Hi, next project: an electric citrus juicer with a lever you pull down, for families who squeeze oranges, lemons and limes at breakfast. Hand-held squeezers tire people, and the cheap electric ones feel like toys. Ours stays out on the worktop, so it has to look and feel solid. We plan 100,000 a year, and it should leave the factory for under €35.

It must take oranges up to 75 mm across. 100 N on the fruit should need no more than 60 N of pull at the middle of the handle. Some people will lean on it, so 250 N on the fruit mustn't break anything. Hands are wet and sticky, so no buttons: it runs when you press, with 25 N on the fruit at most, and stops when you lift. Keep it below 130 turns a minute or it sprays. It should run 5 minutes without a pause, and it mustn't tip over while you pull. A 100 mm glass has to fit under it. Once the glass is taken away it mustn't drip, and it should hold 200 mL until the next glass arrives. Whatever touches juice comes off without tools and gets rinsed in the sink.

It has to work under a wall cupboard 500 mm above the worktop, lever included, and weigh less than 3.5 kg. It's for European homes: 230 V, 50 Hz, any household socket, and the EN 60335 safety rules for kitchen appliances, with juice running about. How you build it is up to you.

---

**What the hand, the cupboard and the worktop allow**

Two load cases follow from the brief: 100 N on the fruit in normal use, and 250 N when someone leans on it, for which I design at 300 N. The third is my own: 100 N on the handle with no fruit inside, so that the lever bears on its stop.

To turn 100 N into 60 N the hand must sit at least 1.67 times as far from the pivot as the fruit. I put the pivot 104.5 mm behind the spindle, just outside the body, and the middle of the grip 204 mm from the pivot. The ratio is 1.95, so the hand gives 51 N. A ratio of 2.5 would be lighter still, but its grip would end about 307 mm out and sweep to 510 mm above the worktop. Mine peaks at 455 mm on its way up. The lever opens 87 degrees, where the grip's middle lies 54 mm behind the pivot, so it stays open by itself.

The lever is a die-cast aluminium channel, 28 mm wide and 13 mm deep at the crown, with 3 mm walls. At 300 N on the fruit the hand gives 154 N. Beside the dome's boss that makes 154 N × 86 mm = 13 Nm, or about 57 MPa, against a yield of some 160.

The empty lever is harder on the hinge. Its stop lies only 16 mm above the pivot, so 100 N at the grip puts 100 × 204 / 16 = 1.3 kN on the 5.9 mm stainless pin, or 43 MPa in shear at its tapped end. The glass-filled nylon bracket has two spigots and two screws at the top and two screws 41 mm lower. The lower pair holds the moment: 100 N × 183 mm / 41 mm, about 225 N a screw.

Feet under the body alone would let the juicer tip, so the front ones stand on two toes beside the glass, 220 mm ahead of the spindle. Each toe is an aluminium flat bar of 15 × 10 mm, held under the base by two screws in blind bosses. Someone leaning on a half-raised lever puts up to 80 N on each. That makes 80 N × 172 mm = 14 Nm where the bar leaves the skirt, or about 55 MPa, and bends it by 1.5 mm. The rear screw then holds 80 N × 172 mm / 60 mm, about 230 N, so the base is of glass-filled PBT too.

**Turning slowly, and only under a fruit**

I reckon on 2.5 Nm: 100 N of fruit dragging at a mean radius of 25 mm. A DC gearmotor would be lighter, but needs a rectifier and a board. A shaded-pole motor runs straight from the mains through one switch, and the cost target settles it. It gives 0.14 Nm at 2,600 rpm.

A single gear stage down to 130 rpm would need a 240-tooth wheel, 240 mm across in module 1, and the body is 183 mm wide. Two spur stages, 12/56 and 11/57, give 24.2 to 1 and 108 rpm. With 7% lost in each mesh, 0.14 × 24.2 × 0.93² = 2.9 Nm; thrust face and seal leave about 2.7. That is only 8% above a guess, so the drag of real fruit has to be measured, and a stronger motor chosen if it is higher.

The motor pinion is sintered steel, the cluster gear glass-filled nylon and the output gear acetal, so that unlike materials run together. Stalled at 5 Nm, the output teeth carry 140 N. On 7 mm of face that is 140 / (7 × 1.25 × 0.23) = 70 MPa in the nylon pinion.

A switch on the lever would start the motor with no fruit in place and would need wires across the hinge. Instead the shaft itself sinks 3 mm under pressure, against a spring with 14 N at rest and 1.7 N/mm. After about 2 mm, at 17 N, its lower end trips a microswitch through a spring leaf. A collar pinned to the shaft then lands on the lower bush's flange, so the switch never carries the press: 300 N on 151 mm² is 2 MPa. The closed, empty dome stays 0.4 mm clear of the reamer.

**Keeping juice from the mains**

Everything is stacked upward: fan, motor, gears, a deck, then the juice parts. The deck belongs to the housing, a moulding in glass-filled PBT that also forms the well and the rim trim. A tower on the deck lifts the shaft seal to 170 mm; a tube in the collector surrounds it and a skirt on the drive tip covers it.

The collector is clear SAN, so the level shows. Its floor slopes 5 degrees to the outlet. Under the filter there are about 16,550 mm² × 14.2 mm = 235 mL. A tap would close it too, but adds a body with a bore to clean. I let the steel spout tip on one rivet instead: raised, it pushes a hollow silicone plug, 8.5 mm across its waist, into the 8 mm outlet.

Filter and dome are drawn from stainless 304. Reamer and dome liner are PP, moulded with their ribs along the pull. The liner stands 4 mm, one peel, off the reamer's ribs when fully pressed.

**A metal skin round a live motor**

A coloured moulded shell would be cheapest, but would feel like the toys we want to beat. A drawn steel cone this deep needs several draws. So the skin is 0.5 mm stainless sheet, blanked flat with all its holes, rolled to a plain cone, welded at the back and lacquered.

Any continental household socket means a flat two-pin plug and no earth, so a 2 mm ABS sleeve stands between skin and motor. The mouldings that enclose the live parts are V0 grades. Ten slots at the back, 2.8 mm wide, let out the fan's air and keep out a 3 mm test pin.

At this volume the plastics are injection moulded. That asks for even walls of 2 to 2.5 mm, draft, and slides for cross holes. Motor, fan, switch, bushes, collar, seal, cord set, suction feet and fasteners are bought in standard sizes.

**Putting it together**

The drive is a unit of its own. Switch and motor are screwed to the gear case, then cluster gear, spring, washer and spindle drop in, and the greased case is shut. It goes up under the deck on four screws. Sleeve and wrap slide on from below, and the bracket is screwed on. The base follows with its toes screwed on and its cord already clamped and wired; the leads are long enough to draw the base off, and tied high on a pillar, clear of the fan. Last come collector with spout, filter, drive tip, reamer and the finished lever.

**Check against the brief**

- Fruit of 75 mm: met; the liner is 83 mm wide between its ribs. Whether lemons and thin-skinned limes are pressed out in the 4 mm gap has to be tested.
- Pull for 100 N: met, 51 N at the grip's middle.
- 250 N on the fruit: lever, pin and thrust face have ample margin. Housing, base, bracket and gear case are to be tested; I expect the housing's rim to give about 1 mm.
- Start by pressing, stop on lifting: not shown yet. The spring takes 17 N of the 25 N allowed; the seal's drag has to be measured both ways, and the spring matched to it.
- Speed: met, 108 rpm; even at the motor's synchronous 3,000 rpm it is 124.
- Five minutes' running: to be tested. 122 W of loss for 300 s warms 1.34 kg of motor by about 60 K with no cooling at all.
- Tipping: met for 100 N on the fruit, by calculation; missed, except on a smooth worktop, for 250 N on the fruit with the lever half raised. With front feet under the body, 73 mm ahead of the spindle, the grip's middle would overhang them by 26 mm. Weight alone would hold 29 N × 73 mm / 26 mm, about 81 N straight down, while 250 N on the fruit takes 128 N. On the toes they stand 75 mm beyond the grip's end, so no pull straight down can tip it. A pull square to the arm is worse where half a 75 mm orange first meets the dome, with the lever about 24 degrees up. The hand is then 338 mm above the worktop and 56 mm ahead of the spindle, and 100 N on the fruit takes 49 N: 32 N forward and 37 N down. The 32 N tip with 11 Nm. Feet under the body would hold 29 N × 73 mm + 37 N × 17 mm = 2.7 Nm, and two suction feet of some 20 N each would add only 40 N × 129 mm = 5.2 Nm. On the toes 29 N × 220 mm + 37 N × 164 mm = 12.4 Nm hold without suction, the toes' own weight left out. With 250 N on the fruit it is 27 Nm against 22 Nm. The suction feet then add 40 N × 276 mm = 11 Nm, but only on a smooth worktop. Elsewhere leaning that hard on a half-raised lever tips it, by this sum; how much it really bears has to be tested. To hold by the sum, the front feet must move out to about 275 mm, with bars and screws reckoned anew. The toes cost worktop.
- Glass of 100 mm: met; the spout pours at 118 mm, and the toes stand 104 mm apart.
- Drips: to be tested; the plug is squeezed all round.
- 200 mL: met, 235 mL.
- Washing: met; dome, reamer, drive tip, filter and collector with its spout come off by hand. Pressed on, the tip would stay on the shaft and could only be wiped, so it slips on with 0.1 mm of play. Only its own weight and the reamer's hold it down; whether a peel stuck in the dome lifts them has to be tested.
- Cupboard at 500 mm: met, 455 mm at the highest point of the swing.
- Mass: about 3.2 kg against 3.5 kg, of which the toes are 0.2 kg; an estimate this close counts as met only once a sample is weighed.
- EN 60335: to be tested. The light cord, H03VV-F, is allowed only on appliances up to 3 kg. The toes take the juicer past that, so the cord is H05VV-F.
- Any household socket: met on the Continent; missed in the UK, Ireland, Malta and Cyprus, which need a cord set with a BS 1363 plug. It isn't in the model yet.
- €35: not costed; that must be done before tools are ordered. The mains motor without a board, the rolled skin and the moulded gears serve it.

Some weak spots stay open. The collector's catch should hold about 20 N, but that rests on friction at two small barbs. At 4 N, raising the spout would lift the bowl, so it needs an early test. The shaft isn't hardened where it rubs the switch leaf; if it wears in a long run, it needs a harder steel. A stall just as the switch trips has only 6 mm of tooth in mesh, and the nylon then sees about 80 MPa. Moist, it breaks at some 100 MPa, and at less when warm, so try stalls on a hot drive and lengthen the pinion's face if teeth fail.

design.py (build123d, millimetres) builds the pieces and their assembly, and ends with product, the parts list, where each made piece names the folder of its shop programs. Its other words: bodies: what moves as one, the first standing still; joins: how the copies of a body hold; joints: a tree, each at 0 in the pose drawn; holds_by: the pair that keeps a setting, or hand, or load; stops: copies that meet at the end of a range; couples: gears, screws, belts and cables; followers: pushed along until they touch; springs: their two ends; cables: drawn only; order: each copy with the way it comes from, and how far; show: about six seconds of the product at work; set: formed after fitting; in_place: wound, tied or threaded where it sits; yearly: how many are made in a year; spec: the ratings, loads, sizes and flows of such a product. Part 1 of 2:

FILE: design.py
"""Electric citrus juicer with a lever press."""
from functools import cache
from math import acos, cos, degrees, pi, radians, sin, tan

from build123d import *


WALL, THIN, SHEET, PLAY = 2.5, 2, 0.5, 0.2
DRAFT, FINE_DRAFT, ROOT_R = 1, 0.6, 0.7

# Body: wrap, sleeve, housing and collector are offsets of one cone
BODY_R, FLARE, BODY_TOP = 70, 0.1, 225  # radius at the counter, and its growth with height
TRIM, BACKING, WELL = 1.2, -0.8, -3  # the housing's rim, outside and inside
NECK, BELLY = -3.6, -9  # the collector above and below its ledge
RIM_Z, RIM_SLOPE, TRIM_W = 203, 5, 5
RIM = Plane(Pos(0, 0, RIM_Z) * Rot(0, RIM_SLOPE, 0))
NOTCH_TOP, NOTCH_FOOT, NOTCH_DEPTH, SHOULDER_R, NOTCH_R = 25.5, 21.5, 74, 50, 21
DECK_Z, TROUGH_X, BEAM_L, BEAM_H = 141, 46, 130, 9
SEAL_Z, SEAL_D, SEAL_H = 170, 16, 5  # a lip seal 8 x 16 x 5, shut in between the deck's tower and the upper bush
DRIP_W, DRIP_R = 32, 135  # under the spout the trim laps over the wrap
CLICK_Y, CLICK_Z, CLICK_W, CLICK = 15, 160, 8, 0.55  # two sprung arms hold the collector down with 20 N
VENT_W, VENT_PITCH, VENT_Z, VENT_H = 2.8, 5, 88, 40  # slots too narrow for a 3 mm test pin
VENTS = [side * (4.5 + k * VENT_PITCH) for k in range(5) for side in (1, -1)]
SLEEVE_Z = DECK_Z - WALL - 2 * PLAY  # the inner sleeve's top edge
GATE_W, GATE_ROOM = 4.5, 0.6  # the edge gates of housing and sleeve, and the room for a vestige of up to 0.5

# Base
BASE_R, SKIRT_Z, KNEE_Z = 83, 2, 7.5
FLOOR_Z, COLLAR_R, COLLAR_Z = 16.5, 73.5, 21.5
KERB_Z, DRAIN_R, DRAINS = 24.5, 70.5, 6  # the gutter in which wrap and sleeve stand
FOOT_R, FOOT_D, FOOT_STEM, FOOT_ANGLES = 75, 13, 6, (-85, 85)
TOE_X, TOE_Y, TOE_W, TOE_TOP, TOE_TAIL = 220, 59.5, 15, 12, -18  # two bars beside the glass carry the front feet past the grip's end
TOE_SEAT, TOE_PITCH = 6, 24  # their screws
CUP_R, CUP_D, CUP_Z, CUP_NECK, CUP_ANGLES = 59, 30, 4, 5, (163, -163)  # suction feet
PILLAR_R, PILLAR_D, PILLAR_Z = 60, 12.6, 122
FAN_D, FAN_H, BLADES, DUCT_D, GRILLE_Z, DUCT_Z = 58, 8, 7, 61, 8, 20
CORD_D, CORD_Y, CORD_Z, CORD_EXIT = 6.2, 53, 26, 115
GROMMET_X, GROMMET_D = -26, 9
CLAMP_GAP, CLAMP_PITCH, CLAMP_H = 4.7, 16, 3
CLAMP_Z = CORD_Z + CLAMP_GAP / 2
TOES, TOE_HOLES = [Pos(0, -TOE_Y), Pos(0, TOE_Y)], list(GridLocations(TOE_PITCH, 2 * TOE_Y, 2, 2))
FEET = [Rot(0, 0, turn) * Pos(FOOT_R, 0) for turn in FOOT_ANGLES] + [at * Pos(TOE_X, 0) for at in TOES]
CUPS = [Rot(0, 0, turn) * Pos(CUP_R, 0) for turn in CUP_ANGLES]
PILLARS, CLAMP_HOLES = list(PolarLocations(PILLAR_R, 4, 45)), list(GridLocations(0, CLAMP_PITCH, 1, 2))
LEAD_D, STRAP_Z, STRAP_W = 2, 100, 2.5  # a cable tie holds the cord's two leads high on the nearest pillar
STRAP, STRAP_D = PILLARS[0] * Pos(0, 0, STRAP_Z), PILLAR_D + 2 * (PILLAR_Z - STRAP_Z) * tan(radians(DRAFT))
MAINS_H, MAINS_TAIL = 13.7, 15  # CEE 7/16 plug
MAINS = Pos(-60, 130, MAINS_H / 2)

# Spindle
SHAFT_D, SHAFT_Z, SHAFT_L, STROKE = 7.96, 100, 105, 3
TENON_D, FLATS, FLATS_L = 7.4, 5, 14
GEAR_Z, GEAR_W, HUB_H, WEB_H, WEB, RELIEF = 120, 8, 10, 5.5, 3, 0.5
PIN_D, PIN_L = 3, 28
THRUST_D, THRUST_H = 16, 8  # a DIN 705 collar, which the drive pin fixes to the shaft
BORE, BUSH_D, BUSH_L, FLANGE_D, FLANGE_H = 8, 12, 12, 16, 2  # ISO 2795 bushes
BUSH_FIT, BUSH_LEAD, BUSH_BOSS = 0.1, 2.5, 17
WASHER_D, WASHER_BORE, WASHER_H = 24, 17, 1  # a DIN 988 ring, the spring's upper seat
SPRING_D, SPRING_WIRE, SPRING_COILS, SPRING_L, SPRING_FREE = 21, 1.4, 3, 17, 25
TIP_Z, TIP_SKIRT, HEX_AF, HEX_TOP, SLIP = 182, 10, 11, 208, 0.1  # the drive tip slips off the shaft for washing
PIN_Z, WASHER_Z, BUSH_Z = GEAR_Z + WEB_H + PIN_D / 2, GEAR_Z + WEB_H - WEB - WASHER_H, SEAL_Z - 2 * PLAY
THRUST_Z, ROOF_Z, CASE_Z = PIN_Z - THRUST_H / 2 - STROKE, PIN_Z + THRUST_H / 2, WASHER_Z - SPRING_L

# Gears: 2600 rpm x 12/56 x 11/57 = 108 rpm; the motor's 0.14 Nm gives 2.7 Nm at the reamer after friction
MOTOR_T, WHEEL_T, PINION_T, GEAR_T = 12, 56, 11, 57
FAST_MODULE, SLOW_MODULE, SHIFT, BACKLASH = 1, 1.25, 0.35, 0.18
MESH_Z, WHEEL_W, PINION_Z = 110, 6, 108.5
AXLE_D, AXLE_Z, AXLE_L, AXLE_BOSS, AXLE_BORE, MOTOR_ANGLE = 6, 101.5, 32, 10, 6.2, -28
AXLE = Pos(-SLOW_MODULE * (PINION_T + GEAR_T) / 2, 0)
MOTOR = AXLE * Pos(Vector(FAST_MODULE * (MOTOR_T + WHEEL_T) / 2, 0).rotate(Axis.Z, MOTOR_ANGLE))
ROTOR = MOTOR * Rot(0, 0, MOTOR_ANGLE * (1 + WHEEL_T / MOTOR_T) + 180 / MOTOR_T)
CASE_R, LOBE_R, SPLIT_Z, SPIGOT_W, SPIGOT_H = 39, 30, 123, 1.2, 1.5
EAR_X, EAR_Y, EAR_H, TIE_Y, RIB_H, RIB_PITCH = 24, 44, 3, 46.5, 4.5, 54
EARS, TIES = list(GridLocations(2 * EAR_X, 2 * EAR_Y, 2, 2)), list(GridLocations(0, 2 * TIE_Y, 1, 2))

# Motor of frame 61 and miniature microswitch with holes 22.2 x 10.3
MOTOR_Z, STACK, MOTOR_PITCH, MOTOR_THREAD, MOTOR_SHAFT = 77, 45, 48, 12, 5
PILOT_D, PILOT_H, TAIL_H = 22, 16, 10  # its bearing housings; the upper one centres it in the gear case
TAG_X, TAG_Y, TAG_Z = 7, 57, -8  # the motor's terminals
FAN_Z = MOTOR_Z - STACK - TAIL_H - 0.5 - FAN_H
SWITCH_L, SWITCH_W, SWITCH_H, SWITCH_X = 27.8, 10.3, 15.9, 24
LEAF_Y, LEAF_Z, LEAF_T, LEAF_SWING = 9, 10.8, 0.4, 6  # it trips once the shaft has sunk 2 mm, and beyond 3.5 the leaf bends
TAB_Y, TAB_Z = 23, 3  # the switch's terminals
SWITCH = Pos(SWITCH_X, 0, SHAFT_Z - PLAY - LEAF_T / 2 - LEAF_Z) * Rot(0, 0, -90)
SWITCH_HOLE, SWITCH_PEG = (Pos(0, 11.1 * s, -5.15 * s) * Rot(0, -90, 0) for s in (1, -1))
MOTOR_HOLES = list(GridLocations(MOTOR_PITCH, 0, 2, 1))

# Lever, about its pivot; it is drawn level, on its lower stop
REACH, PIVOT_Z, SWING = 104.5, 196, 87
LEVER_H, LEVER_DEEP, LEVER_WALL, LEVER_DRAFT, BACK_DRAFT = 72.5, 13, 3, 1.7, 1.5
LEVER_W, WAIST_X, WAIST_R = 32, 125, 2400
CHEEK, CHEEK_Z, HEEL_Z = 8.5, -7, 8.5
BEND_R, THROAT_R, CROWN_X, CROWN_R = 52, 43, 101, 700
BOSS_D, BOSS_Z, SEAT_Z, CAP_D, CAP_DRAFT = 27.5, 52.5, 65.5, 19, 2.5
GRIP_X, GRIP_Z, GRIP_L, GRIP_RISE = 158, 63.5, 91.5, 1.5
GRIP_H, GRIP_ROOT, GRIP_W = 13.5, 29.5, 35
BARBS, BARB_PITCH, CATCH_Y, CATCH_H = 3, 10, 10, 3  # what holds grip and cap
PIVOT = Pos(-REACH, 0, PIVOT_Z)
GRIP = Pos(GRIP_X, 0, GRIP_Z) * Rot(0, -GRIP_RISE, 0)

# Hinge, about the pivot
HINGE_D, HINGE_W, HINGE_PIN_D, HINGE_PIN_L = 6, 37.5, 5.9, 38
HEAD_D, HEAD_H, HEAD_R, SLOT_W, SLOT_H = 8.5, 2.6, 1.2, 1.2, 1.3
TAP_D, TAP_L, TAP_DRILL, DRILL_L = 4, 9.5, 3.3, 12  # M4 in the pin's far end
BRACKET_W, BRACKET_TOP, BRACKET_KNEE = 29.5, 16, 13.5
BRACKET_WAIST, BRACKET_TAIL = (9, -38), (20.5, -78)
FIX_X, FIX_Y, FIX_Z, FIX_HOLE, WRAP_HOLE = -83.5, 8, 185, 4.5, 8.5  # the bracket's upper screws, from inside the well
ANCHOR_X, ANCHOR_Z, ANCHOR_L = -87, 144, 19  # its lower screws, from behind into the deck
DOWEL_D, DOWEL_Z, GUSSET_X = 7.6, -3, -16  # its spigots in the housing's wall, and the ribs behind it
FIXINGS = [Pos(FIX_X, y, FIX_Z) * Rot(0, 90, 0) for y in (FIX_Y, -FIX_Y)]
ANCHORS = [Pos(ANCHOR_X, y, ANCHOR_Z) * Rot(0, -90, 0) for y in (FIX_Y, -FIX_Y)]

# Dome, about the centre of its sphere
DOME_R, DOME_Z, DOME_HOLE = 45, 5.5, 24
DOME_SKIRT, SKIRT_ANGLE, DOME_LIP = -4.5, 4, -7.5
LINER_R, LINER_ARC, PEEL = 42.5, 50, 4  # the liner's inside, which stands evenly off the ribs of the pressed reamer
DIMPLE_Z, DOME_RIBS, CREST = 43, 8, (41.6, 53, -9.8)  # the ribs' crest: radius, arc, and height of the arc's centre
STEM_D, STEM_DRAFT, STEM_GROOVE, KEY_L, KEY_W, KEY_H = 12, 3, 0.5, 18, 2.4, 7
CLIP_WIRE, CLIP_BACK, CLIP_LEG = 0.9, 2.5, 7.5
CLIP_R, CLIP_Z = STEM_D / 2 - STEM_GROOVE + CLIP_WIRE / 2, SEAT_Z - PLAY - CLIP_WIRE / 2
DOME = PIVOT * Pos(REACH, 0, DOME_Z)

# Collector, filter and reamer
LIP_H, BOWL_DEPTH, LEDGE_Z, FILTER_R = 2.5, 52, 193, 83
BAY_R, BAY_W = 88, 92  # the filter's flange reaches into the collector's front panel
TUBE_D, TUBE_Z = 37, 178
FILTER_DEPTH, FILTER_FLOOR, FILTER_MOUTH, FILTER_HOLE = 26, 70, 75, 38.5
SLOTS, SLOT_R, SLOT_L, SLOT_GAP = 48, 52, 24, 1.5
REAMER_Z, HUB_Z, RIBS, RIB_OUT, PADDLE_R = 171.5, 14.5, 5, 3, 64
REAMER_R, OGIVE_R, OGIVE_Z = LINER_R - PEEL - RIB_OUT, LINER_ARC - PEEL, PIVOT_Z + DOME_Z + DOME_LIP + STROKE - REAMER_Z

# Spout, about its rivet
SPOUT_L, SPOUT_W, SPOUT_R, SPOUT_FLOOR = 48, 26, 6.5, -8
SPOUT_TAIL, SPOUT_EAR, SPOUT_SWING = -9, 3, 20
SPOUT = Pos(58, 0, 140.5) * Rot(0, 15, 0)
PLUG_X, PLUG_Z, PLUG_HOLE, OUTLET_D = 19.5, -3, 8, 8
RIVET_D, SHOULDER_D, SHOULDER_L, LUG_GAP, RIVET_WASHER = 2, 3, 32, 0.3, 0.3
OUTLET = (SPOUT * Rot(0, -SPOUT_SWING, 0) * Pos(PLUG_X, 0, PLUG_Z)).position
LUG_Y, LUG_HOLE = SPOUT_W / 2 + LUG_GAP + WALL, SHOULDER_D + PLAY
RIVET = SPOUT * Rot(90, 0, 0) * Pos(0, 0, -SHOULDER_L / 2)

UP = (Align.CENTER, Align.CENTER, Align.MIN)
DOWN = (Align.CENTER, Align.CENTER, Align.MAX)
SIDE, FRONT = Plane.XZ.location, Plane.YZ.location


def slope(angle):
    return tan(radians(angle))


def radius(z, off=0):
    return BODY_R + FLARE * z + off


def turned(*corners):
    """A solid about Z from its (radius, height) corners."""
    with BuildPart() as solid:
        with BuildSketch(Plane.XZ):
            Polygon(*corners, align=None)
        revolve()
    return solid.part


def post(d, root, tip, draft=DRAFT):
    """A boss or a cored hole along Z, d across at its tip and wider toward its root."""
    return turned((0, root), (d / 2 + abs(tip - root) * slope(draft), root), (d / 2, tip), (0, tip))


def ring(outside, bore, high):
    return turned((bore / 2, 0), (outside / 2, 0), (outside / 2, high), (bore / 2, high))


def seat(d, mouth, floor, lead=0.8):
    """A plain bore along Z for a part that is pressed in, with a lead-in at its mouth."""
    start = mouth + (lead if floor > mouth else -lead)
    return turned((0, mouth), (d / 2 + 0.4, mouth), (d / 2, start), (d / 2, floor), (0, floor))


def cone(off, low=0, high=BODY_TOP, corner=0):
    """The body's cone, grown by off; corner rounds its lower edge."""
    solid = turned((0, low), (-radius(low, off), low), (-radius(high, off), high), (0, high))
    return solid.fillet(corner, solid.edges().sort_by(Axis.Z)[:1]) if corner else solid


@cache
def window(off, play=0):
    """All that lies above the sloping rim and in its U-shaped notch, grown by off."""
    half = [(NOTCH_FOOT + off - play, -NOTCH_DEPTH - off), (NOTCH_TOP + off - play, -off), (150, -off), (150, 60)]
    with BuildPart() as room:
        with BuildSketch(RIM.location * FRONT) as notch:
            Polygon(*half, *[(-y, z) for y, z in half[::-1]], align=None)
            fillet(notch.vertices().group_by(Axis.Y)[1].sort_by(Axis.X)[1:3], SHOULDER_R - off)
            fillet(notch.vertices().group_by(Axis.Y)[0], NOTCH_R + off)
        extrude(amount=150, dir=RIM.x_dir)
        split(bisect_by=Plane(Pos(TROUGH_X, 0, DECK_Z) * Rot(0, 75, 0)).offset(-off))
        with Locations(RIM.offset(-off)):
            Box(300, 300, 60 + off, align=UP)
    return room.part


def notch(play):
    """What is cut from wrap and sleeve. Under the spout they keep a tongue, which rises behind the trim."""
    with BuildPart() as tongue:
        Box(300, DRIP_W - 2 * play, DECK_Z, align=UP)
        add(window(WALL + play), mode=Mode.SUBTRACT)
    return window(TRIM_W + play) - tongue.part


def vents():  # the cooling air leaves at the back, above the motor
    with BuildPart() as slots:
        with BuildSketch(Plane.YZ), Locations([(y, VENT_Z) for y in VENTS]):
            SlotOverall(VENT_H, VENT_W, rotation=90)
        extrude(amount=-BASE_R)
    return slots.part


def make_base():
    under, kerb = FLOOR_Z - WALL, radius(FLOOR_Z, BACKING - THIN - PLAY)
    with BuildPart() as base:
        add(turned((0, under), (COLLAR_R - 1, under), (BASE_R - WALL - 0.1, KNEE_Z - 1), (BASE_R - WALL, SKIRT_Z),
                   (BASE_R, SKIRT_Z), (BASE_R - 0.1, KNEE_Z), (COLLAR_R + 0.1, FLOOR_Z), (COLLAR_R, COLLAR_Z),
                   (radius(COLLAR_Z, 0.35), COLLAR_Z), (radius(FLOOR_Z, 0.35), FLOOR_Z), (0, FLOOR_Z)))
        add(turned((kerb, FLOOR_Z), (kerb - 0.2, KERB_Z), (kerb - 1.7, KERB_Z), (kerb - 1.9, FLOOR_Z)))  # keeps spills in the gutter
        with Locations(MOTOR):  # the fan's duct
            add(post(DUCT_D + 2 * THIN, under, GRILLE_Z))
            add(post(DUCT_D + 2 * THIN, under, DUCT_Z))
        with Locations(PILLARS):  # screw wells
            add(post(PILLAR_D, under, PILLAR_Z))
            add(post(8.6, under, PILLAR_Z - WALL), mode=Mode.SUBTRACT)
            add(post(4.6, under, PILLAR_Z, 0), mode=Mode.SUBTRACT)
        with Locations(MOTOR):
            add(post(DUCT_D, DUCT_Z, GRILLE_Z + WALL), mode=Mode.SUBTRACT)
        with BuildPart():  # sockets for the feet
            with Locations(FEET[:2]):
                add(post(FOOT_D - 1, under, SKIRT_Z) - post(FOOT_STEM, SKIRT_Z, under, FINE_DRAFT))
            add(turned((0, 0), (BASE_R - 1, 0), (BASE_R - 1, KNEE_Z), (COLLAR_R - 1, FLOOR_Z), (0, FLOOR_Z)), mode=Mode.INTERSECT)
        with Locations(CUPS):
            add(post(CUP_NECK + 8, under, CUP_Z))
            add(post(CUP_NECK + 4, FLOOR_Z, CUP_Z + 1.5), mode=Mode.SUBTRACT)
            add(post(CUP_NECK, CUP_Z, under, 0), mode=Mode.SUBTRACT)
        with Locations(TOES):  # the toes leave through the skirt, and bear on its wall from below
            Box(BASE_R, TOE_W + 2 * PLAY, TOE_TOP, align=(Align.MIN, Align.CENTER, Align.MIN), mode=Mode.SUBTRACT)
        with Locations(TOE_HOLES):  # blind bosses for their screws
            add(post(8.5, under, TOE_TOP))
            add(post(8.5, under, FLOOR_Z + 5))
            add(post(3.3, TOE_TOP, FLOOR_Z + 3, FINE_DRAFT), mode=Mode.SUBTRACT)
        with Locations((0, CORD_Y)), Locations(CLAMP_HOLES):  # cord grip
            add(post(6.5, FLOOR_Z, CLAMP_Z))
        with BuildSketch(Plane((0, CORD_Y, FLOOR_Z))):
            Rectangle(THIN, CLAMP_PITCH)
        extrude(amount=CLAMP_Z - CLAMP_GAP - FLOOR_Z, taper=DRAFT)
        with Locations((0, CORD_Y)), Locations(CLAMP_HOLES):
            add(post(2.2, CLAMP_Z, FLOOR_Z - 0.5, FINE_DRAFT), mode=Mode.SUBTRACT)
        with BuildSketch(Plane.XY.offset(under)):  # drains and grommet hole
            with PolarLocations(DRAIN_R, DRAINS):
                SlotOverall(8, WALL, rotation=90)
            with Locations((GROMMET_X, CORD_Y)):
                Circle(GROMMET_D / 2)
        extrude(amount=WALL, mode=Mode.SUBTRACT)
        with BuildSketch(MOTOR * Pos(0, 0, GRILLE_Z)):  # the fan draws its air through a grille
            with GridLocations(VENT_PITCH, FAN_D / 2 + WALL, FAN_D // VENT_PITCH, 2):
                Rectangle(VENT_W, FAN_D / 2)
            Circle(FAN_D / 2, mode=Mode.INTERSECT)
        extrude(amount=WALL, mode=Mode.SUBTRACT)
        add(cord_notch(), mode=Mode.SUBTRACT)
    return base.part


def cord_notch():
    with BuildPart() as notch:
        with BuildSketch(Rot(0, 0, CORD_EXIT) * Pos(BASE_R, 0) * FRONT):
            Trapezoid(CORD_D + 2.5, CORD_D + 0.7, 82, align=(Align.CENTER, Align.MIN))
        extrude(amount=5, both=True)
    return notch.part


def make_foot():
    stem, top = FOOT_STEM / 2 + 0.4, SKIRT_Z + 6.5
    return turned((0, 0), (FOOT_D / 2 - 0.2, 0), (FOOT_D / 2, SKIRT_Z), (stem, SKIRT_Z), (stem, top - 1), (stem - 0.8, top), (0, top))


def make_toe():  # cut from flat bar
    with BuildPart() as toe:
        with Locations((TOE_TAIL, 0, SKIRT_Z)):
            Box(TOE_X + TOE_W / 2 - TOE_TAIL, TOE_W, TOE_TOP - SKIRT_Z, align=(Align.MIN, Align.CENTER, Align.MIN))
        fillet(toe.edges().filter_by(Axis.Z).group_by(Axis.X)[-1], TOE_W / 2 - 0.5)
        fillet(toe.edges().group_by(Axis.Z)[-1], 1)
        with Locations((TOE_X, 0)):  # socket for the foot
            add(post(FOOT_STEM, SKIRT_Z, SKIRT_Z + 7, 0), mode=Mode.SUBTRACT)
        with GridLocations(TOE_PITCH, 0, 2, 1):
            add(post(8.6, SKIRT_Z, TOE_SEAT, 0), mode=Mode.SUBTRACT)
            add(post(4.6, SKIRT_Z, TOE_TOP, 0), mode=Mode.SUBTRACT)
    return toe.part


def make_wrap():  # its seam, down the back, is welded and ground flush
    with BuildPart() as wrap:
        add(cone(0, FLOOR_Z + 3 * PLAY))
        add(cone(-SHEET), mode=Mode.SUBTRACT)
        add([notch(PLAY), vents()], mode=Mode.SUBTRACT)
        with Locations(*FIXINGS, *ANCHORS):
            Hole(WRAP_HOLE / 2, 10)
    return wrap.part


def sleeve_form(inset):
    """The sleeve's outside, or its inside. At the back of its top edge a flat sinks the gate, clear of the wrap."""
    with BuildPart() as form:
        add(cone(BACKING - inset, FLOOR_Z, SLEEVE_Z))
        split(bisect_by=Plane(Pos(GATE_ROOM - radius(SLEEVE_Z, BACKING), 0, SLEEVE_Z) * Rot(0, 90 - DRAFT, 0)).offset(inset))
    return form.part


def make_inner_sleeve():  # insulates the wrap from the motor
    with BuildPart() as sleeve:
        add(sleeve_form(0))
        add(sleeve_form(THIN), mode=Mode.SUBTRACT)
        add([notch(2 * PLAY), vents()], mode=Mode.SUBTRACT)
    return sleeve.part

def make_housing():
    under, lap = DECK_Z - WALL, radius(DECK_Z - NOTCH_R, 0.1)
    with BuildPart() as housing:
        add((cone(TRIM) - post(2 * radius(under, WELL), 0, under, FINE_DRAFT)) & window(TRIM_W))  # rim trim
        with BuildPart(mode=Mode.SUBTRACT):  # rebate for the wrap's tongue
            Box(2 * BASE_R, DRIP_W, under, align=(Align.MIN, Align.CENTER, Align.MIN))
            add(Pos(lap - DRIP_R, 0) * post(2 * DRIP_R, 0, under, 0), mode=Mode.INTERSECT)
            add(window(WALL), mode=Mode.SUBTRACT)
        add(cone(BACKING, under))
        add(cone(BACKING) & window(WALL))  # trough under the spout
        add(cone(-SHEET, under) & Pos(FIX_X, 0) * post(BRACKET_W, BODY_TOP, 0))  # the bracket clamps the wrap on this pad
        add(cone(WELL, DECK_Z, corner=1.5), mode=Mode.SUBTRACT)
        add(window(0), mode=Mode.SUBTRACT)
        with BuildPart():  # behind the bracket: ribs down the wall and along the deck, and the screws' seat and bosses
            with BuildSketch(Plane((GUSSET_X, 0, under))), GridLocations(0, 2 * FIX_Y, 1, 2):
                Rectangle(BASE_R, WALL + 0.4, align=(Align.MAX, Align.CENTER))
            extrude(amount=FIX_Z - 6 - under, taper=FINE_DRAFT)
            add(bowl(-1), mode=Mode.SUBTRACT)
            with Locations(Pos(FIX_X, 0, FIX_Z) * Rot(0, -FINE_DRAFT, 0) * Pos(0, 0, 5)):
                Box(5, 2 * FIX_Y + 9, 30, align=(Align.MAX, Align.CENTER, Align.MAX))
            with BuildSketch(Plane((ANCHOR_X, 0, under))), GridLocations(0, 2 * FIX_Y, 1, 2):
                Rectangle(ANCHOR_L, 8.4, align=(Align.MIN, Align.CENTER))
            extrude(amount=ANCHOR_Z + 4 - under, taper=DRAFT)
            add(cone(WELL + 1), mode=Mode.INTERSECT)
        add(post(SEAL_D + 5, under, SEAL_Z + SEAL_H + THIN))  # tower round the shaft
        add(seat(SEAL_D, SEAL_Z - 0.8, SEAL_Z + SEAL_H), mode=Mode.SUBTRACT)
        add(post(BUSH_BOSS + PLAY, under, SEAL_Z - 0.8), mode=Mode.SUBTRACT)
        Hole(5.5)
        add([click_arm(), Rot(0, 0, 180) * click_arm()])
        with Locations(FIXINGS):
            Hole(FIX_HOLE / 2, 10)
            add(post(DOWEL_D + PLAY, -10, DOWEL_Z), mode=Mode.SUBTRACT)
        with Locations(ANCHORS):
            add(post(3.3, 0, THIN - ANCHOR_L, FINE_DRAFT), mode=Mode.SUBTRACT)
        with Locations(PILLARS):
            add(post(9, DECK_Z - 1, PILLAR_Z))
        fillet(housing.edges(Select.NEW), ROOT_R)
        with Locations(EARS):
            add(post(8, DECK_Z - 1, SPLIT_Z + EAR_H))
        fillet(housing.edges(Select.NEW), ROOT_R)
        with BuildSketch(Plane.XY.offset(under)), GridLocations(0, 2 * EAR_Y, 1, 2):  # beams that tie the drive to the wall
            Rectangle(BEAM_L, THIN)
        extrude(amount=-BEAM_H, taper=DRAFT)
        with Locations(PILLARS):
            add(post(3.2, PILLAR_Z, under, FINE_DRAFT), mode=Mode.SUBTRACT)
        with Locations(EARS):
            add(post(2.6, SPLIT_Z + EAR_H, under, FINE_DRAFT), mode=Mode.SUBTRACT)
    return housing.part


def click_arm():  # its barb is led in at 25 degrees and lets go at 45
    back, deck = -2.2, DECK_Z - CLICK_Z
    with BuildPart() as arm:
        with BuildSketch(Plane.YZ), Locations((CLICK_Y, CLICK_Z)):
            Polygon((back, deck), (1, deck), (1, deck + 1), (-0.5, deck + 2), (-0.5, -0.5), (CLICK, CLICK), (CLICK, 1), (CLICK - 1.4, 4),
                    (back + 0.25, 4), align=None)
        extrude(amount=CLICK_W, both=True)
        with BuildSketch(Plane((0, CLICK_Y, DECK_Z))):
            Rectangle(CLICK_W, CLICK_W)
        extrude(amount=5 - deck, taper=FINE_DRAFT, mode=Mode.INTERSECT)
    return arm.part

def bracket_form(inset):
    """The bracket's outside, or its hollow, running on into the body. Its back stops the lever: shut above the pivot, open below it."""
    with BuildPart() as form:
        with BuildSketch(PIVOT * SIDE) as side:
            with BuildLine():
                tongue = CenterArc((0, 0), HEEL_Z, 125, SWING - 35)
                back = Line(tongue @ 1, tongue @ 1 + tongue % 1 * BRACKET_KNEE)
                tail = ThreePointArc(back @ 1, BRACKET_WAIST, BRACKET_TAIL)
                stop = (LEVER_WALL - CHEEK + (BRACKET_TOP - CHEEK_Z) * slope(BACK_DRAFT), BRACKET_TOP)
                Polyline(tongue @ 0, stop, (35, BRACKET_TOP + 0.7), tail @ 1 + (13, -0.2), tail @ 1)
            make_face()
            fillet(side.vertices().sort_by_distance(back @ 1)[0], 8)
            fillet(side.vertices().sort_by_distance(tongue @ 0)[0], 1.5)
            if inset:
                offset(amount=-inset)
        extrude(amount=BRACKET_W, both=True)
        with BuildSketch(PIVOT * Pos(15, 0)):
            Trapezoid(BRACKET_W + 1 - 2 * inset, 50, 90 - FINE_DRAFT, rotation=90)
        extrude(amount=100, both=True, mode=Mode.INTERSECT)
        fillet(form.edges().filter_by(lambda e: abs(e.center().Y) > 5 and e.center().X < 15 - REACH), 1)
    return form.part


def make_hinge_bracket():
    with BuildPart() as bracket:
        add(bracket_form(0))
        with BuildSketch(PIVOT * SIDE):  # faces on which the cheeks run
            Circle(5.5)
        extrude(amount=BRACKET_W / 2 + 0.9, both=True)
        with Locations(PIVOT * SIDE):
            Hole((HINGE_PIN_D + PLAY) / 2)
        add(bracket_form(3), mode=Mode.SUBTRACT)
        with BuildPart():  # screw bosses
            with Locations(FIXINGS):
                add(post(8.4, -35, 0))
            with Locations(ANCHORS):
                add(post(11, 10, -5))
            add(bracket_form(1), mode=Mode.INTERSECT)
        add(cone(0), mode=Mode.SUBTRACT)
        with Locations(FIXINGS):  # the upper ones end in spigots, which place the bracket and carry its lift
            add(post(DOWEL_D, -10, DOWEL_Z))
            add(post(3.3, 0, -25, FINE_DRAFT), mode=Mode.SUBTRACT)
        with Locations(ANCHORS):
            Hole(FIX_HOLE / 2, 5)
            add(post(8.4, 10, 0), mode=Mode.SUBTRACT)
        add(cone(TRIM, RIM_Z), mode=Mode.SUBTRACT)
        with BuildPart(mode=Mode.SUBTRACT):  # a pocket over the housing's gate, and room for the collector's lip above it
            with Locations((-REACH, 0, RIM_Z)):
                Box(REACH, GATE_W + 2, BRACKET_TOP, align=UP)
            add(window(PLAY))
            add(cone(TRIM + GATE_ROOM), mode=Mode.INTERSECT)
    return bracket.part


def arch(back, top, bend, end):
    """The side view of one face of the lever: up from the pivot, round the bend and along the crown."""
    with BuildSketch() as side:
        Polygon((back, CHEEK_Z), (end + 1.7, CHEEK_Z), (end - 0.9, CHEEK_Z + 100), (back + 100 * slope(BACK_DRAFT), CHEEK_Z + 100), align=None)
        with Locations((CROWN_X, top - CROWN_R)):
            Circle(CROWN_R, mode=Mode.INTERSECT)
        fillet(side.vertices().sort_by_distance((back, top))[0], bend)
    return side.sketch


def flanks(inset):
    """What lies to both sides of the lever, which is waisted near the boss."""
    with BuildPart() as sides:
        with Locations((WAIST_X, 0)), PolarLocations(WAIST_R + LEVER_W / 2 - inset, 2, 90):
            Cone(WAIST_R - 100 * slope(LEVER_DRAFT), WAIST_R + 100 * slope(LEVER_DRAFT), 200)
        Box(400, 100, 180, mode=Mode.INTERSECT)
    return sides.part


@cache
def lever_form(inset):
    """The lever's outside, or its channel, filled down to the level of the cheeks."""
    with BuildPart() as form:
        with BuildSketch(Plane.XZ):
            add(arch(inset - CHEEK, LEVER_H - inset, BEND_R - inset, GRIP_X - 1.5 * inset))
        extrude(amount=LEVER_W, both=True)
        add(flanks(inset), mode=Mode.SUBTRACT)
        back = form.edges().filter_by(lambda e: abs(e.center().Y) > 5 and e.center().Z > CHEEK_Z + 1 and e.center().X < WAIST_X)
        fillet(back, 2 - inset / 3)
    return form.part


def throat():
    """The room under the lever."""
    with BuildPart() as room:
        with BuildSketch(Plane.XZ) as side:
            add(arch(CHEEK, LEVER_H - LEVER_DEEP, THROAT_R, GRIP_X + 5))
            with Locations((0, CHEEK_Z)):
                Rectangle(600, 40, align=(Align.CENTER, Align.MAX))
            fillet(side.vertices().sort_by_distance((CHEEK, CHEEK_Z))[0], 4)
        extrude(amount=60, both=True)
    return room.part


def tang(off=0):
    with BuildPart() as blade:
        with BuildSketch(Plane.YZ.offset(-1)):
            SlotOverall(24 + 2 * off, 6.5 + 2 * off)
        extrude(amount=GRIP_L - 5.5, taper=DRAFT)
        with BuildSketch(Plane.XZ), Locations((GRIP_L / 3, 0)), GridLocations(BARB_PITCH, 0, BARBS, 1):  # barbs that catch in the grip
            Trapezoid(6.7 + 2 * off, 4, 70, rotation=-90)
        extrude(amount=6, both=True)
    return blade.part


def make_lever(bore=HINGE_D):
    with BuildPart() as lever:
        add(lever_form(0))
        add(lever_form(LEVER_WALL), mode=Mode.SUBTRACT)
        add(throat(), mode=Mode.SUBTRACT)
        with BuildPart(mode=Mode.SUBTRACT):  # between the cheeks the back ends in a heel
            Box(3 * CHEEK, HINGE_W, 2 * HEEL_Z)
            add(flanks(LEVER_WALL), mode=Mode.SUBTRACT)
        with Locations(GRIP):
            add(tang())
        fillet(lever.edges(Select.NEW), ROOT_R)
        split(bisect_by=Plane.YZ.offset(GRIP_X + GRIP_L - 7), keep=Keep.BOTTOM)
        with BuildPart():  # inside the channel the boss is tied to both flanks
            with Locations((REACH, 0)):
                add(post(BOSS_D, LEVER_H, BOSS_Z, 2))
            with BuildSketch(Plane((REACH, 0, LEVER_H - LEVER_DEEP + 0.5))):
                Rectangle(20, LEVER_W)
            extrude(amount=LEVER_DEEP, taper=-3)
            add(lever_form(1.5), mode=Mode.INTERSECT)
        with Locations((REACH, 0)):
            add(post(BOSS_D, LEVER_H - LEVER_DEEP + 0.3, BOSS_Z, 2))
            add(post(CAP_D, LEVER_H + 1, SEAT_Z, CAP_DRAFT), mode=Mode.SUBTRACT)
            fillet(lever.edges(Select.LAST).sort_by(Axis.Z)[0], 0.5)
            add(post(STEM_D + 0.25, BOSS_Z, SEAT_Z, STEM_DRAFT), mode=Mode.SUBTRACT)  # guides the dome's stem
        with BuildSketch(Plane((REACH - CLIP_BACK + STEM_GROOVE, 0, SEAT_Z))):  # recess that centres the clip and lets its legs spread
            bend, tips, end = CLIP_R + STEM_GROOVE + 0.6, CLIP_R + 1.5, CLIP_LEG + PLAY - STEM_GROOVE
            Circle(bend)
            Polygon((0, -bend), (end, -tips), (end, tips), (0, bend), align=None)
        extrude(amount=-CLIP_WIRE - PLAY, mode=Mode.SUBTRACT)
        for turn in (0, 90):  # keyways for the dome
            with BuildSketch(Plane((REACH, 0, BOSS_Z))):
                Rectangle(KEY_L + 1, KEY_W + 0.3, rotation=turn)
            extrude(amount=KEY_H + 0.5, taper=STEM_DRAFT, mode=Mode.SUBTRACT)
        with BuildSketch(Plane((REACH, 0, BOSS_Z))), GridLocations(0, 2 * CATCH_Y, 1, 2):  # windows for the cap's barbs
            Rectangle(7, 4)
        extrude(amount=SEAT_Z + CATCH_H - BOSS_Z, taper=CAP_DRAFT, mode=Mode.SUBTRACT)
        with Locations([Rot(turn, 0, 0) * Pos(0, 0, HINGE_W / 2 + 2) for turn in (90, -90)]):
            CounterBoreHole(bore / 2, HEAD_D / 2 + 0.25, 2, 10)
    return lever.part


def make_grip():
    with BuildPart() as grip:
        with BuildSketch():
            with BuildLine():
                nose = CenterArc((GRIP_L - GRIP_W / 2, 0), GRIP_W / 2, -90, 180)
                for end, s in ((0, -1), (1, 1)):
                    TangentArc(nose @ end, (-5, s * GRIP_ROOT / 2), tangent=(-1, 0))
                Line((-5, -GRIP_ROOT / 2), (-5, GRIP_ROOT / 2))
            make_face()
        extrude(amount=GRIP_H / 2, both=True, taper=2)
        split(bisect_by=Plane(Pos(-10, 0, -GRIP_H / 2) * Rot(0, -0.8, 0)))
        fillet(grip.edges().filter_by(lambda e: abs(e.center().Z) > 4.5 and e.center().X > 0), 3.5)
        split(bisect_by=Plane.YZ.offset(PLAY))
        add(tang(-0.35), mode=Mode.SUBTRACT)
    return grip.part


def make_cap():
    high, r = LEVER_H - SEAT_Z, CAP_D / 2
    with BuildPart() as cap:
        add(turned((0, 0), (r, 0), (r + 1.1, CATCH_H - 0.9), (r + 1.1, CATCH_H - PLAY), (0, CATCH_H - PLAY)))  # two barbs
        Box(5, BOSS_D, high, mode=Mode.INTERSECT)
        add(post(CAP_D + 0.6, high, 0, CAP_DRAFT))
        add(post(CAP_D - 5, 0, high - THIN), mode=Mode.SUBTRACT)
    return cap.part


def make_hinge_pin():
    with BuildPart() as pin:
        Cylinder(HEAD_D / 2, HEAD_H, align=UP)
        fillet(pin.edges().sort_by(Axis.Z)[-1], HEAD_R)
        Cylinder(HINGE_PIN_D / 2, HINGE_PIN_L, align=DOWN)
        with Locations((0, 0, HEAD_H)):
            Box(HEAD_D, SLOT_W, 2 * SLOT_H, mode=Mode.SUBTRACT)
        with Locations((0, 0, -HINGE_PIN_L)):
            add(turned((0, 0), (TAP_D / 2, 0), (TAP_D / 2, TAP_L), (TAP_DRILL / 2, TAP_L), (TAP_DRILL / 2, DRILL_L),
                       (0, DRILL_L + 1)), mode=Mode.SUBTRACT)
    return pin.part


def bullet(r, low, arc_r=None, centre_z=0):
    """The side of a dome or an ogive r wide: a slightly open skirt from low, then an arc up to the axis."""
    arc_r = arc_r or r
    with BuildLine(Plane.XZ) as side:
        arc = CenterArc((r - arc_r, centre_z), arc_r, SKIRT_ANGLE, degrees(acos(1 - r / arc_r)) - SKIRT_ANGLE)
        Line(((arc @ 0).X + ((arc @ 0).Z - low) * slope(SKIRT_ANGLE), low), arc @ 0)
    return Wire(side.line.edges().sort_by(Axis.Z))


def dome(r, low, arc_r=None, centre_z=0):
    side = bullet(r, low, arc_r, centre_z)
    foot, *_, top = side.vertices().sort_by(Axis.Z)
    with BuildPart() as solid:
        with BuildLine() as section:
            add(side)
            Polyline(foot, (0, 0, low), top)
        revolve(Face(section.wire()))
    return solid.part


def make_dome_shell():
    with BuildPart() as shell:
        add(dome(DOME_R, DOME_SKIRT))
        add(dome(DOME_R - SHEET, DOME_SKIRT), mode=Mode.SUBTRACT)
        Hole(DOME_HOLE / 2)
    return shell.part


def make_dome_liner():
    neck, top, stem, clip = DOME_HOLE / 2, BOSS_Z - DOME_Z, STEM_D / 2, CLIP_Z - DOME_Z
    crown, groove, root = (DOME_R**2 - neck**2) ** 0.5, stem - STEM_GROOVE, DIMPLE_Z - 5
    with BuildPart() as liner:
        add(dome(LINER_R + THIN, DOME_LIP, LINER_ARC + THIN, DOME_LIP))
        add(post(2 * DOME_R + 2, DOME_LIP, DOME_SKIRT, SKIRT_ANGLE))  # lip under the shell's edge
        add(turned((neck - 1.8, root), (neck - 0.15, root), (neck - 0.15, crown + 0.4), (neck + 0.5, crown + 0.4),
                   (neck + 0.5, top - 1.5), (neck - 0.15, top), (neck - 1.6, top)))  # neck, over which the shell snaps
        add(post(STEM_D, root, SEAT_Z - DOME_Z, STEM_DRAFT) & post(neck * 2, root, clip - 0.8))  # stem
        add(turned((0, top), (groove, top), (groove, clip + 0.3), (stem, clip + 0.8), (stem, clip + 1.2), (stem - 1.6, clip + 4.8),
                   (0, clip + 4.8)))  # its head spreads the clip
        for turn in (0, 90):  # keys
            with BuildSketch(Plane.XY.offset(root)):
                Rectangle(KEY_L + 2 * (top - root) * slope(STEM_DRAFT), KEY_W + 2 * (top - root) * slope(STEM_DRAFT), rotation=turn)
            extrude(amount=top + KEY_H - root, taper=STEM_DRAFT)
        add(dome(LINER_R, DOME_LIP, LINER_ARC, DOME_LIP), mode=Mode.SUBTRACT)
        with BuildPart():  # ribs that hold the peel
            with BuildSketch(Plane.XY.offset(DOME_R)), PolarLocations(LINER_R / 2 + 6, DOME_RIBS):
                Rectangle(LINER_R - 6, 1.9)
            extrude(amount=-DOME_R, taper=FINE_DRAFT)
            add(dome(LINER_R + 1, DOME_LIP, LINER_ARC + 1, DOME_LIP) - dome(CREST[0], DOME_LIP, *CREST[1:]), mode=Mode.INTERSECT)
        add(post(3.5, root, DIMPLE_Z, 45), mode=Mode.SUBTRACT)  # dimple over the reamer's point
        add(post(6, clip + 4.8, DIMPLE_Z + THIN), mode=Mode.SUBTRACT)
    return liner.part


def make_dome_clip():
    with BuildPart() as clip:
        with BuildLine() as wire:
            leg = Line((CLIP_LEG - CLIP_BACK, CLIP_R), (-CLIP_BACK, CLIP_R))
            bend = JernArc(leg @ 1, leg % 1, CLIP_R, 180)
            PolarLine(bend @ 1, CLIP_LEG, 0)
        with BuildSketch(Plane(leg @ 0, z_dir=leg % 0)):
            Circle(CLIP_WIRE / 2)
        sweep(path=wire.wire())
    return clip.part


def bowl(inset):
    """The collector's outside, or its inside: a stepped bowl whose flange runs down into a panel that fills the notch."""
    with BuildPart() as form:
        add(cone(TRIM - inset) & window(-1.4 * inset, 2 * PLAY))
        add(cone(NECK - inset, LEDGE_Z - THIN + inset))
        add(cone(BELLY - inset))
        split(bisect_by=RIM.offset(inset - BOWL_DEPTH))
    return form.part


def make_collector():
    mouth = OUTLET.Z - 1.1
    with BuildPart() as collector:
        add(bowl(0))
        split(bisect_by=RIM.offset(LIP_H), keep=Keep.BOTTOM)
        with Locations((OUTLET.X, 0)):
            add(post(OUTLET_D + 6, mouth + 7, mouth))
        with BuildPart():  # lugs for the spout
            with BuildSketch(Pos(SPOUT.position) * SIDE), Locations((11, 3.5)):
                RectangleRounded(31, 16, 3.9)
            extrude(amount=LUG_Y, both=True)
            with Locations(SPOUT.position):
                Box(60, 2 * (LUG_Y - WALL), 30, mode=Mode.SUBTRACT)
            with Locations(SPOUT * SIDE):
                Hole(LUG_HOLE / 2)
            add(cone(TRIM - 0.5), mode=Mode.INTERSECT)
        with BuildPart():  # stop for the spout's tail
            with Locations((SPOUT * Pos(SPOUT_TAIL, 0, SPOUT_EAR)).position):
                Box(THIN, 10, 5)
            split(bisect_by=Plane(SPOUT).offset(SPOUT_EAR + 0.1))
        add(bowl(THIN), mode=Mode.SUBTRACT)
        add(post(TUBE_D, DECK_Z, TUBE_Z) & bowl(1))  # keeps the juice from the shaft
        with BuildPart(mode=Mode.SUBTRACT):  # its bore, with two ledges for the housing's arms
            for end in (DECK_Z, TUBE_Z):
                add(post(TUBE_D - 2 * THIN, end, CLICK_Z, FINE_DRAFT))
            with BuildSketch(Plane.YZ), Locations((0, CLICK_Z)):
                Polygon((CLICK_Y, 0), (CLICK_Y, -0.5), (CLICK_Y + THIN, -5), (CLICK_Y + THIN, THIN), align=None)
                mirror(about=Plane.YZ)
            extrude(amount=TUBE_D, both=True, mode=Mode.SUBTRACT)
        with Locations((OUTLET.X, 0)):  # outlet with a lip for the plug
            add(post(OUTLET_D + 2.5, mouth + 10, mouth + 1.5), mode=Mode.SUBTRACT)
            add(seat(OUTLET_D, mouth, mouth + 1.5), mode=Mode.SUBTRACT)
        with Locations((-FILTER_R, 0, LEDGE_Z)):  # key for the filter
            Box(4, THIN, 2.5, align=UP)
    return collector.part


def basket(rim):
    """The filter as drawn, with its flange on z = 0."""
    with BuildPart() as drawn:
        with BuildSketch(Plane.XZ):
            with BuildLine():
                under, over = ([(0, t - FILTER_DEPTH), (FILTER_FLOOR - 0.8 * t, t - FILTER_DEPTH), (FILTER_MOUTH - 0.8 * t, t), (rim, t)]
                               for t in (0, SHEET))
                FilletPolyline(under, radius=(4 + SHEET, 3))
                FilletPolyline(over, radius=(4, 3 + SHEET))
                Line(under[0], over[0])
                Line(under[-1], over[-1])
            make_face()
        revolve()
    return drawn.part


def make_filter():
    with BuildPart() as sieve:
        add(basket(BAY_R + 1))
        with BuildSketch():
            Circle(BAY_R)
            Rectangle(BAY_R, BAY_W, align=(Align.MIN, Align.CENTER), mode=Mode.INTERSECT)
            Circle(FILTER_R)
            Circle(FILTER_HOLE / 2, mode=Mode.SUBTRACT)
            with PolarLocations(SLOT_R, SLOTS):
                SlotOverall(SLOT_L, SLOT_GAP, mode=Mode.SUBTRACT)
            with Locations((-FILTER_R, 0)):
                RectangleRounded(5.5, THIN + 0.6, 0.5, mode=Mode.SUBTRACT)
        extrude(amount=FILTER_DEPTH + 1, both=True, mode=Mode.INTERSECT)
    return sieve.part

def make_reamer():
    high, socket = PIVOT_Z + DOME_Z + DIMPLE_Z - 2 * PLAY - REAMER_Z, HEX_TOP - REAMER_Z
    side = bullet(REAMER_R, 0, OGIVE_R, OGIVE_Z)
    with BuildPart() as rib:
        with BuildSketch(), Locations(side.vertices().sort_by(Axis.Z)[0]):
            Polygon((0, -0.25), (0, 0.25), (-4, 2.2), (-4, -2.2), align=None)
        sweep(path=side)
    with BuildPart() as reamer:
        add(dome(REAMER_R, 0, OGIVE_R, OGIVE_Z))
        with PolarLocations(RIB_OUT, RIBS):
            add(rib)
        with PolarLocations(RIB_OUT - 1, RIBS, 180 / RIBS):
            add(rib)
        add(post(2, high - 4, high, 45))  # point that centres the fruit; it clears the empty dome
        with BuildSketch():  # pulp paddles
            Rectangle(2 * PADDLE_R, 2.2)
        extrude(amount=7, taper=2)
        add(dome(REAMER_R - THIN, 0, OGIVE_R - THIN, OGIVE_Z), mode=Mode.SUBTRACT)
        with BuildPart():  # hub
            add(post(16, high, HUB_Z, FINE_DRAFT))
            add(dome(REAMER_R - 1, 0, OGIVE_R - 1, OGIVE_Z), mode=Mode.INTERSECT)
        with BuildSketch(Plane.XY.offset(HUB_Z)):
            RegularPolygon(HEX_AF / 2 + 0.33, 6, major_radius=False)
        extrude(amount=socket - HUB_Z, taper=FINE_DRAFT, mode=Mode.SUBTRACT)
        add(turned((0, socket), (5, socket), (4.6, high - 6.2), (0, high - 4.5)), mode=Mode.SUBTRACT)
    return reamer.part


def spout_form(inset):
    """The spout's outside, or its channel: shut at the tail, turned down at the lip."""
    with BuildPart() as form:
        with Locations((SPOUT_TAIL + inset, 0, SPOUT_FLOOR + inset)):
            Box(SPOUT_L - SPOUT_TAIL - inset, SPOUT_W - 2 * inset, 14 - inset, align=(Align.MIN, Align.CENTER, Align.MIN))
        fillet(form.edges() - form.edges().group_by(Axis.X)[-1] - form.edges().group_by(Axis.Z)[-1], SPOUT_R - inset)
        revolve(form.faces().sort_by(Axis.X)[-1], Axis((SPOUT_L, 0, SPOUT_FLOOR - 10), (0, 1, 0)), 45)
    return form.part


def make_spout():
    with BuildPart() as spout:
        add(spout_form(0))
        add(spout_form(SHEET), mode=Mode.SUBTRACT)
        with BuildSketch(Plane.XZ) as side:
            Polygon((SPOUT_TAIL - 1, -15), (SPOUT_L + 3, -15), (SPOUT_L + 6.5, -8), (SPOUT_L - 1, -0.5), (9, -0.5),
                    (4, SPOUT_EAR), (SPOUT_TAIL - 1, SPOUT_EAR), align=None)
            fillet(side.vertices().filter_by(lambda v: v.X > 0 and v.Y > -10), 3)
        extrude(amount=SPOUT_W, both=True, mode=Mode.INTERSECT)
        with BuildSketch():  # round nose
            SlotOverall(2 * (SPOUT_L + 5.3), SPOUT_W + 6)
        extrude(amount=SPOUT_W, both=True, mode=Mode.INTERSECT)
        with Locations(Plane.XZ):
            Hole(LUG_HOLE / 2)
        with Locations((PLUG_X, 0)):
            Hole(PLUG_HOLE / 2)
    return spout.part


def make_spout_plug():  # hollow, so that it gives: a barb under the spout, a shoulder, a waist that seals and a tapered head
    hole, lip, z = PLUG_HOLE / 2, OUTLET_D / 2, PLUG_Z - SPOUT_FLOOR
    bore, wide = lip - 1, lip + 1.2
    return turned((bore, -2.6), (hole - 0.2, -2.6), (hole + 0.7, -0.7), (hole + 0.7, 0), (hole + 0.2, 0), (hole + 0.2, SHEET),
                  (wide, SHEET), (wide, z - 1.6), (lip + 0.25, z - 1.2), (lip + 0.25, z + 0.8), (lip + 0.4, z + 1.2), (lip, z + 2.5),
                  (bore, z + 3.1), (0, z + 3.1), (0, z + 2), (bore - 0.5, z + 2), (bore, z + 1.5))


def make_shaft():
    r, tenon = SHAFT_D / 2, TENON_D / 2
    with BuildPart() as shaft:
        add(turned((0, 0), (1.5, 0), (r, 1), (r, SHAFT_L - FLATS_L - 1), (tenon, SHAFT_L - FLATS_L - 0.2), (tenon, SHAFT_L - 0.5),
                   (tenon - 0.5, SHAFT_L), (0, SHAFT_L)))
        with Locations((0, 0, SHAFT_L)), GridLocations(0, FLATS + BORE, 1, 2):
            Box(BORE, BORE, 2 * FLATS_L, mode=Mode.SUBTRACT)
        with Locations(Pos(0, 0, PIN_Z - SHAFT_Z) * FRONT):
            Hole(PIN_D / 2)
    return shaft.part


def make_drive_tip():
    high, shoulder = HEX_TOP - TIP_Z, SHAFT_Z + SHAFT_L - FLATS_L - TIP_Z
    with BuildPart() as tip:
        add(post(26.6, -TIP_SKIRT, THIN))  # skirt over the deck's tower
        add(post(23, -TIP_SKIRT, 0), mode=Mode.SUBTRACT)
        with BuildSketch():
            RegularPolygon(HEX_AF / 2 + high * slope(FINE_DRAFT), 6, major_radius=False)
        extrude(amount=high, taper=FINE_DRAFT)
        add(post(SHAFT_D + SLIP, 0, shoulder, FINE_DRAFT), mode=Mode.SUBTRACT)
        with BuildSketch(Plane.XY.offset(shoulder + FLATS_L)):
            Circle((TENON_D + SLIP) / 2)
            Rectangle(BORE, FLATS + SLIP, mode=Mode.INTERSECT)
        extrude(amount=-FLATS_L, taper=-FINE_DRAFT, mode=Mode.SUBTRACT)
    return tip.part

def flatted(d, low, high):
    """A round along Z with one flat, which keeps it from turning."""
    with BuildPart() as solid:
        add(post(d, low, high, 0))
        split(bisect_by=Plane.YZ.offset(d / 2 - 0.5), keep=Keep.BOTTOM)
    return solid.part


def teeth(count, module, shift):
    """A spur gear's outline, 20 degrees, with a tooth on +X."""
    pitch = count * module / 2
    base, tip, root = pitch * cos(radians(20)), pitch + (1 + shift) * module, pitch + (shift - 1.3) * module
    start = max(base, root + 0.25 * module)

    def involute(r):
        return tan(acos(base / r)) - acos(base / r)

    def flank(r, side):
        angle = (pi / 2 + 2 * shift * slope(20) - BACKLASH / 2) / count + involute(pitch) - involute(r)
        return Vector(r * cos(angle), side * r * sin(angle))

    with BuildLine() as tooth:
        for side in (-1, 1):
            ThreePointArc([flank(r, side) for r in (start, (start + tip) / 2, tip)])
        Line(flank(tip, -1), flank(tip, 1))
        ThreePointArc(flank(start, 1), Vector(root, 0).rotate(Axis.Z, 180 / count), flank(start, -1).rotate(Axis.Z, 360 / count))
    return Face(Wire([edge.rotate(Axis.Z, 360 * k / count) for k in range(count) for edge in tooth.edges()]))


def make_pinion():
    with BuildPart() as pinion:
        with BuildSketch():
            add(teeth(MOTOR_T, FAST_MODULE, SHIFT))
        extrude(amount=GEAR_W)
        add(flatted(MOTOR_SHAFT + 0.1, 0, GEAR_W), mode=Mode.SUBTRACT)
    return pinion.part


def make_cluster_gear():
    with BuildPart() as cluster:
        with BuildSketch():
            add(teeth(WHEEL_T, FAST_MODULE, -SHIFT))
        extrude(amount=WHEEL_W)
        add(post(WHEEL_T * FAST_MODULE - 9, 0, WHEEL_W - WEB), mode=Mode.SUBTRACT)
        add(post(AXLE_BOSS, WHEEL_W, 0))
        with BuildSketch(Plane.XY.offset(WHEEL_W)):
            add(teeth(PINION_T, SLOW_MODULE, SHIFT))
        extrude(amount=GEAR_W)
        Hole(AXLE_BORE / 2)
    return cluster.part


def make_output_gear():
    with BuildPart() as gear:
        with BuildSketch():
            add(teeth(GEAR_T, SLOW_MODULE, -SHIFT))
        extrude(amount=GEAR_W)
        for face, web in ((0, WEB_H - WEB), (GEAR_W, WEB_H)):
            add(post(GEAR_T * SLOW_MODULE - 10, face, web), mode=Mode.SUBTRACT)
        add(post(WASHER_D + 4, WEB_H, 0.5) - post(WASHER_D + 0.4, 0, WEB_H - WEB))  # rim that centres the washer
        add(post(THRUST_D + 5, WEB_H, HUB_H))
        with BuildSketch(Plane.XY.offset(WEB_H)):  # cradle for the drive pin
            RectangleRounded(PIN_L + 6, 8.5, 2)
        extrude(amount=PIN_D, taper=DRAFT)
        with BuildSketch(Plane.XY.offset(HUB_H)):
            Rectangle(PIN_L + 0.6, PIN_D + PLAY)
        extrude(amount=WEB_H - HUB_H, taper=DRAFT, mode=Mode.SUBTRACT)
        add(seat(THRUST_D - BUSH_FIT, HUB_H, 0), mode=Mode.SUBTRACT)
        add(post(FLANGE_D + 2 * RELIEF, 0, PIN_Z - THRUST_H / 2 - GEAR_Z + RELIEF), mode=Mode.SUBTRACT)  # clears the lower bush's flange
    return gear.part


def case_form(off, end):
    """Gear case or cover, from the joint between them to the height end."""
    with BuildPart() as form:
        with BuildSketch(Plane.XY.offset(SPLIT_Z)):
            turn = degrees(acos((CASE_R - LOBE_R) / AXLE.position.X))
            with BuildLine():
                large = CenterArc((0, 0), CASE_R + off, -turn, 2 * turn)
                small = CenterArc(AXLE.position, LOBE_R + off, turn, 360 - 2 * turn)
                Line(large @ 1, small @ 0)
                Line(small @ 1, large @ 0)
            make_face()
        extrude(amount=end - SPLIT_Z, taper=DRAFT)
    return form.part


def ears():
    with BuildSketch() as lugs:
        with GridLocations(2 * EAR_X, 0, 2, 1):
            SlotCenterToCenter(2 * EAR_Y, 12, rotation=90)
        SlotCenterToCenter(2 * TIE_Y, 9, rotation=90)  # for the two screws that keep the box shut
        with Locations(EARS):
            Circle(1.9, mode=Mode.SUBTRACT)
    return lugs.sketch
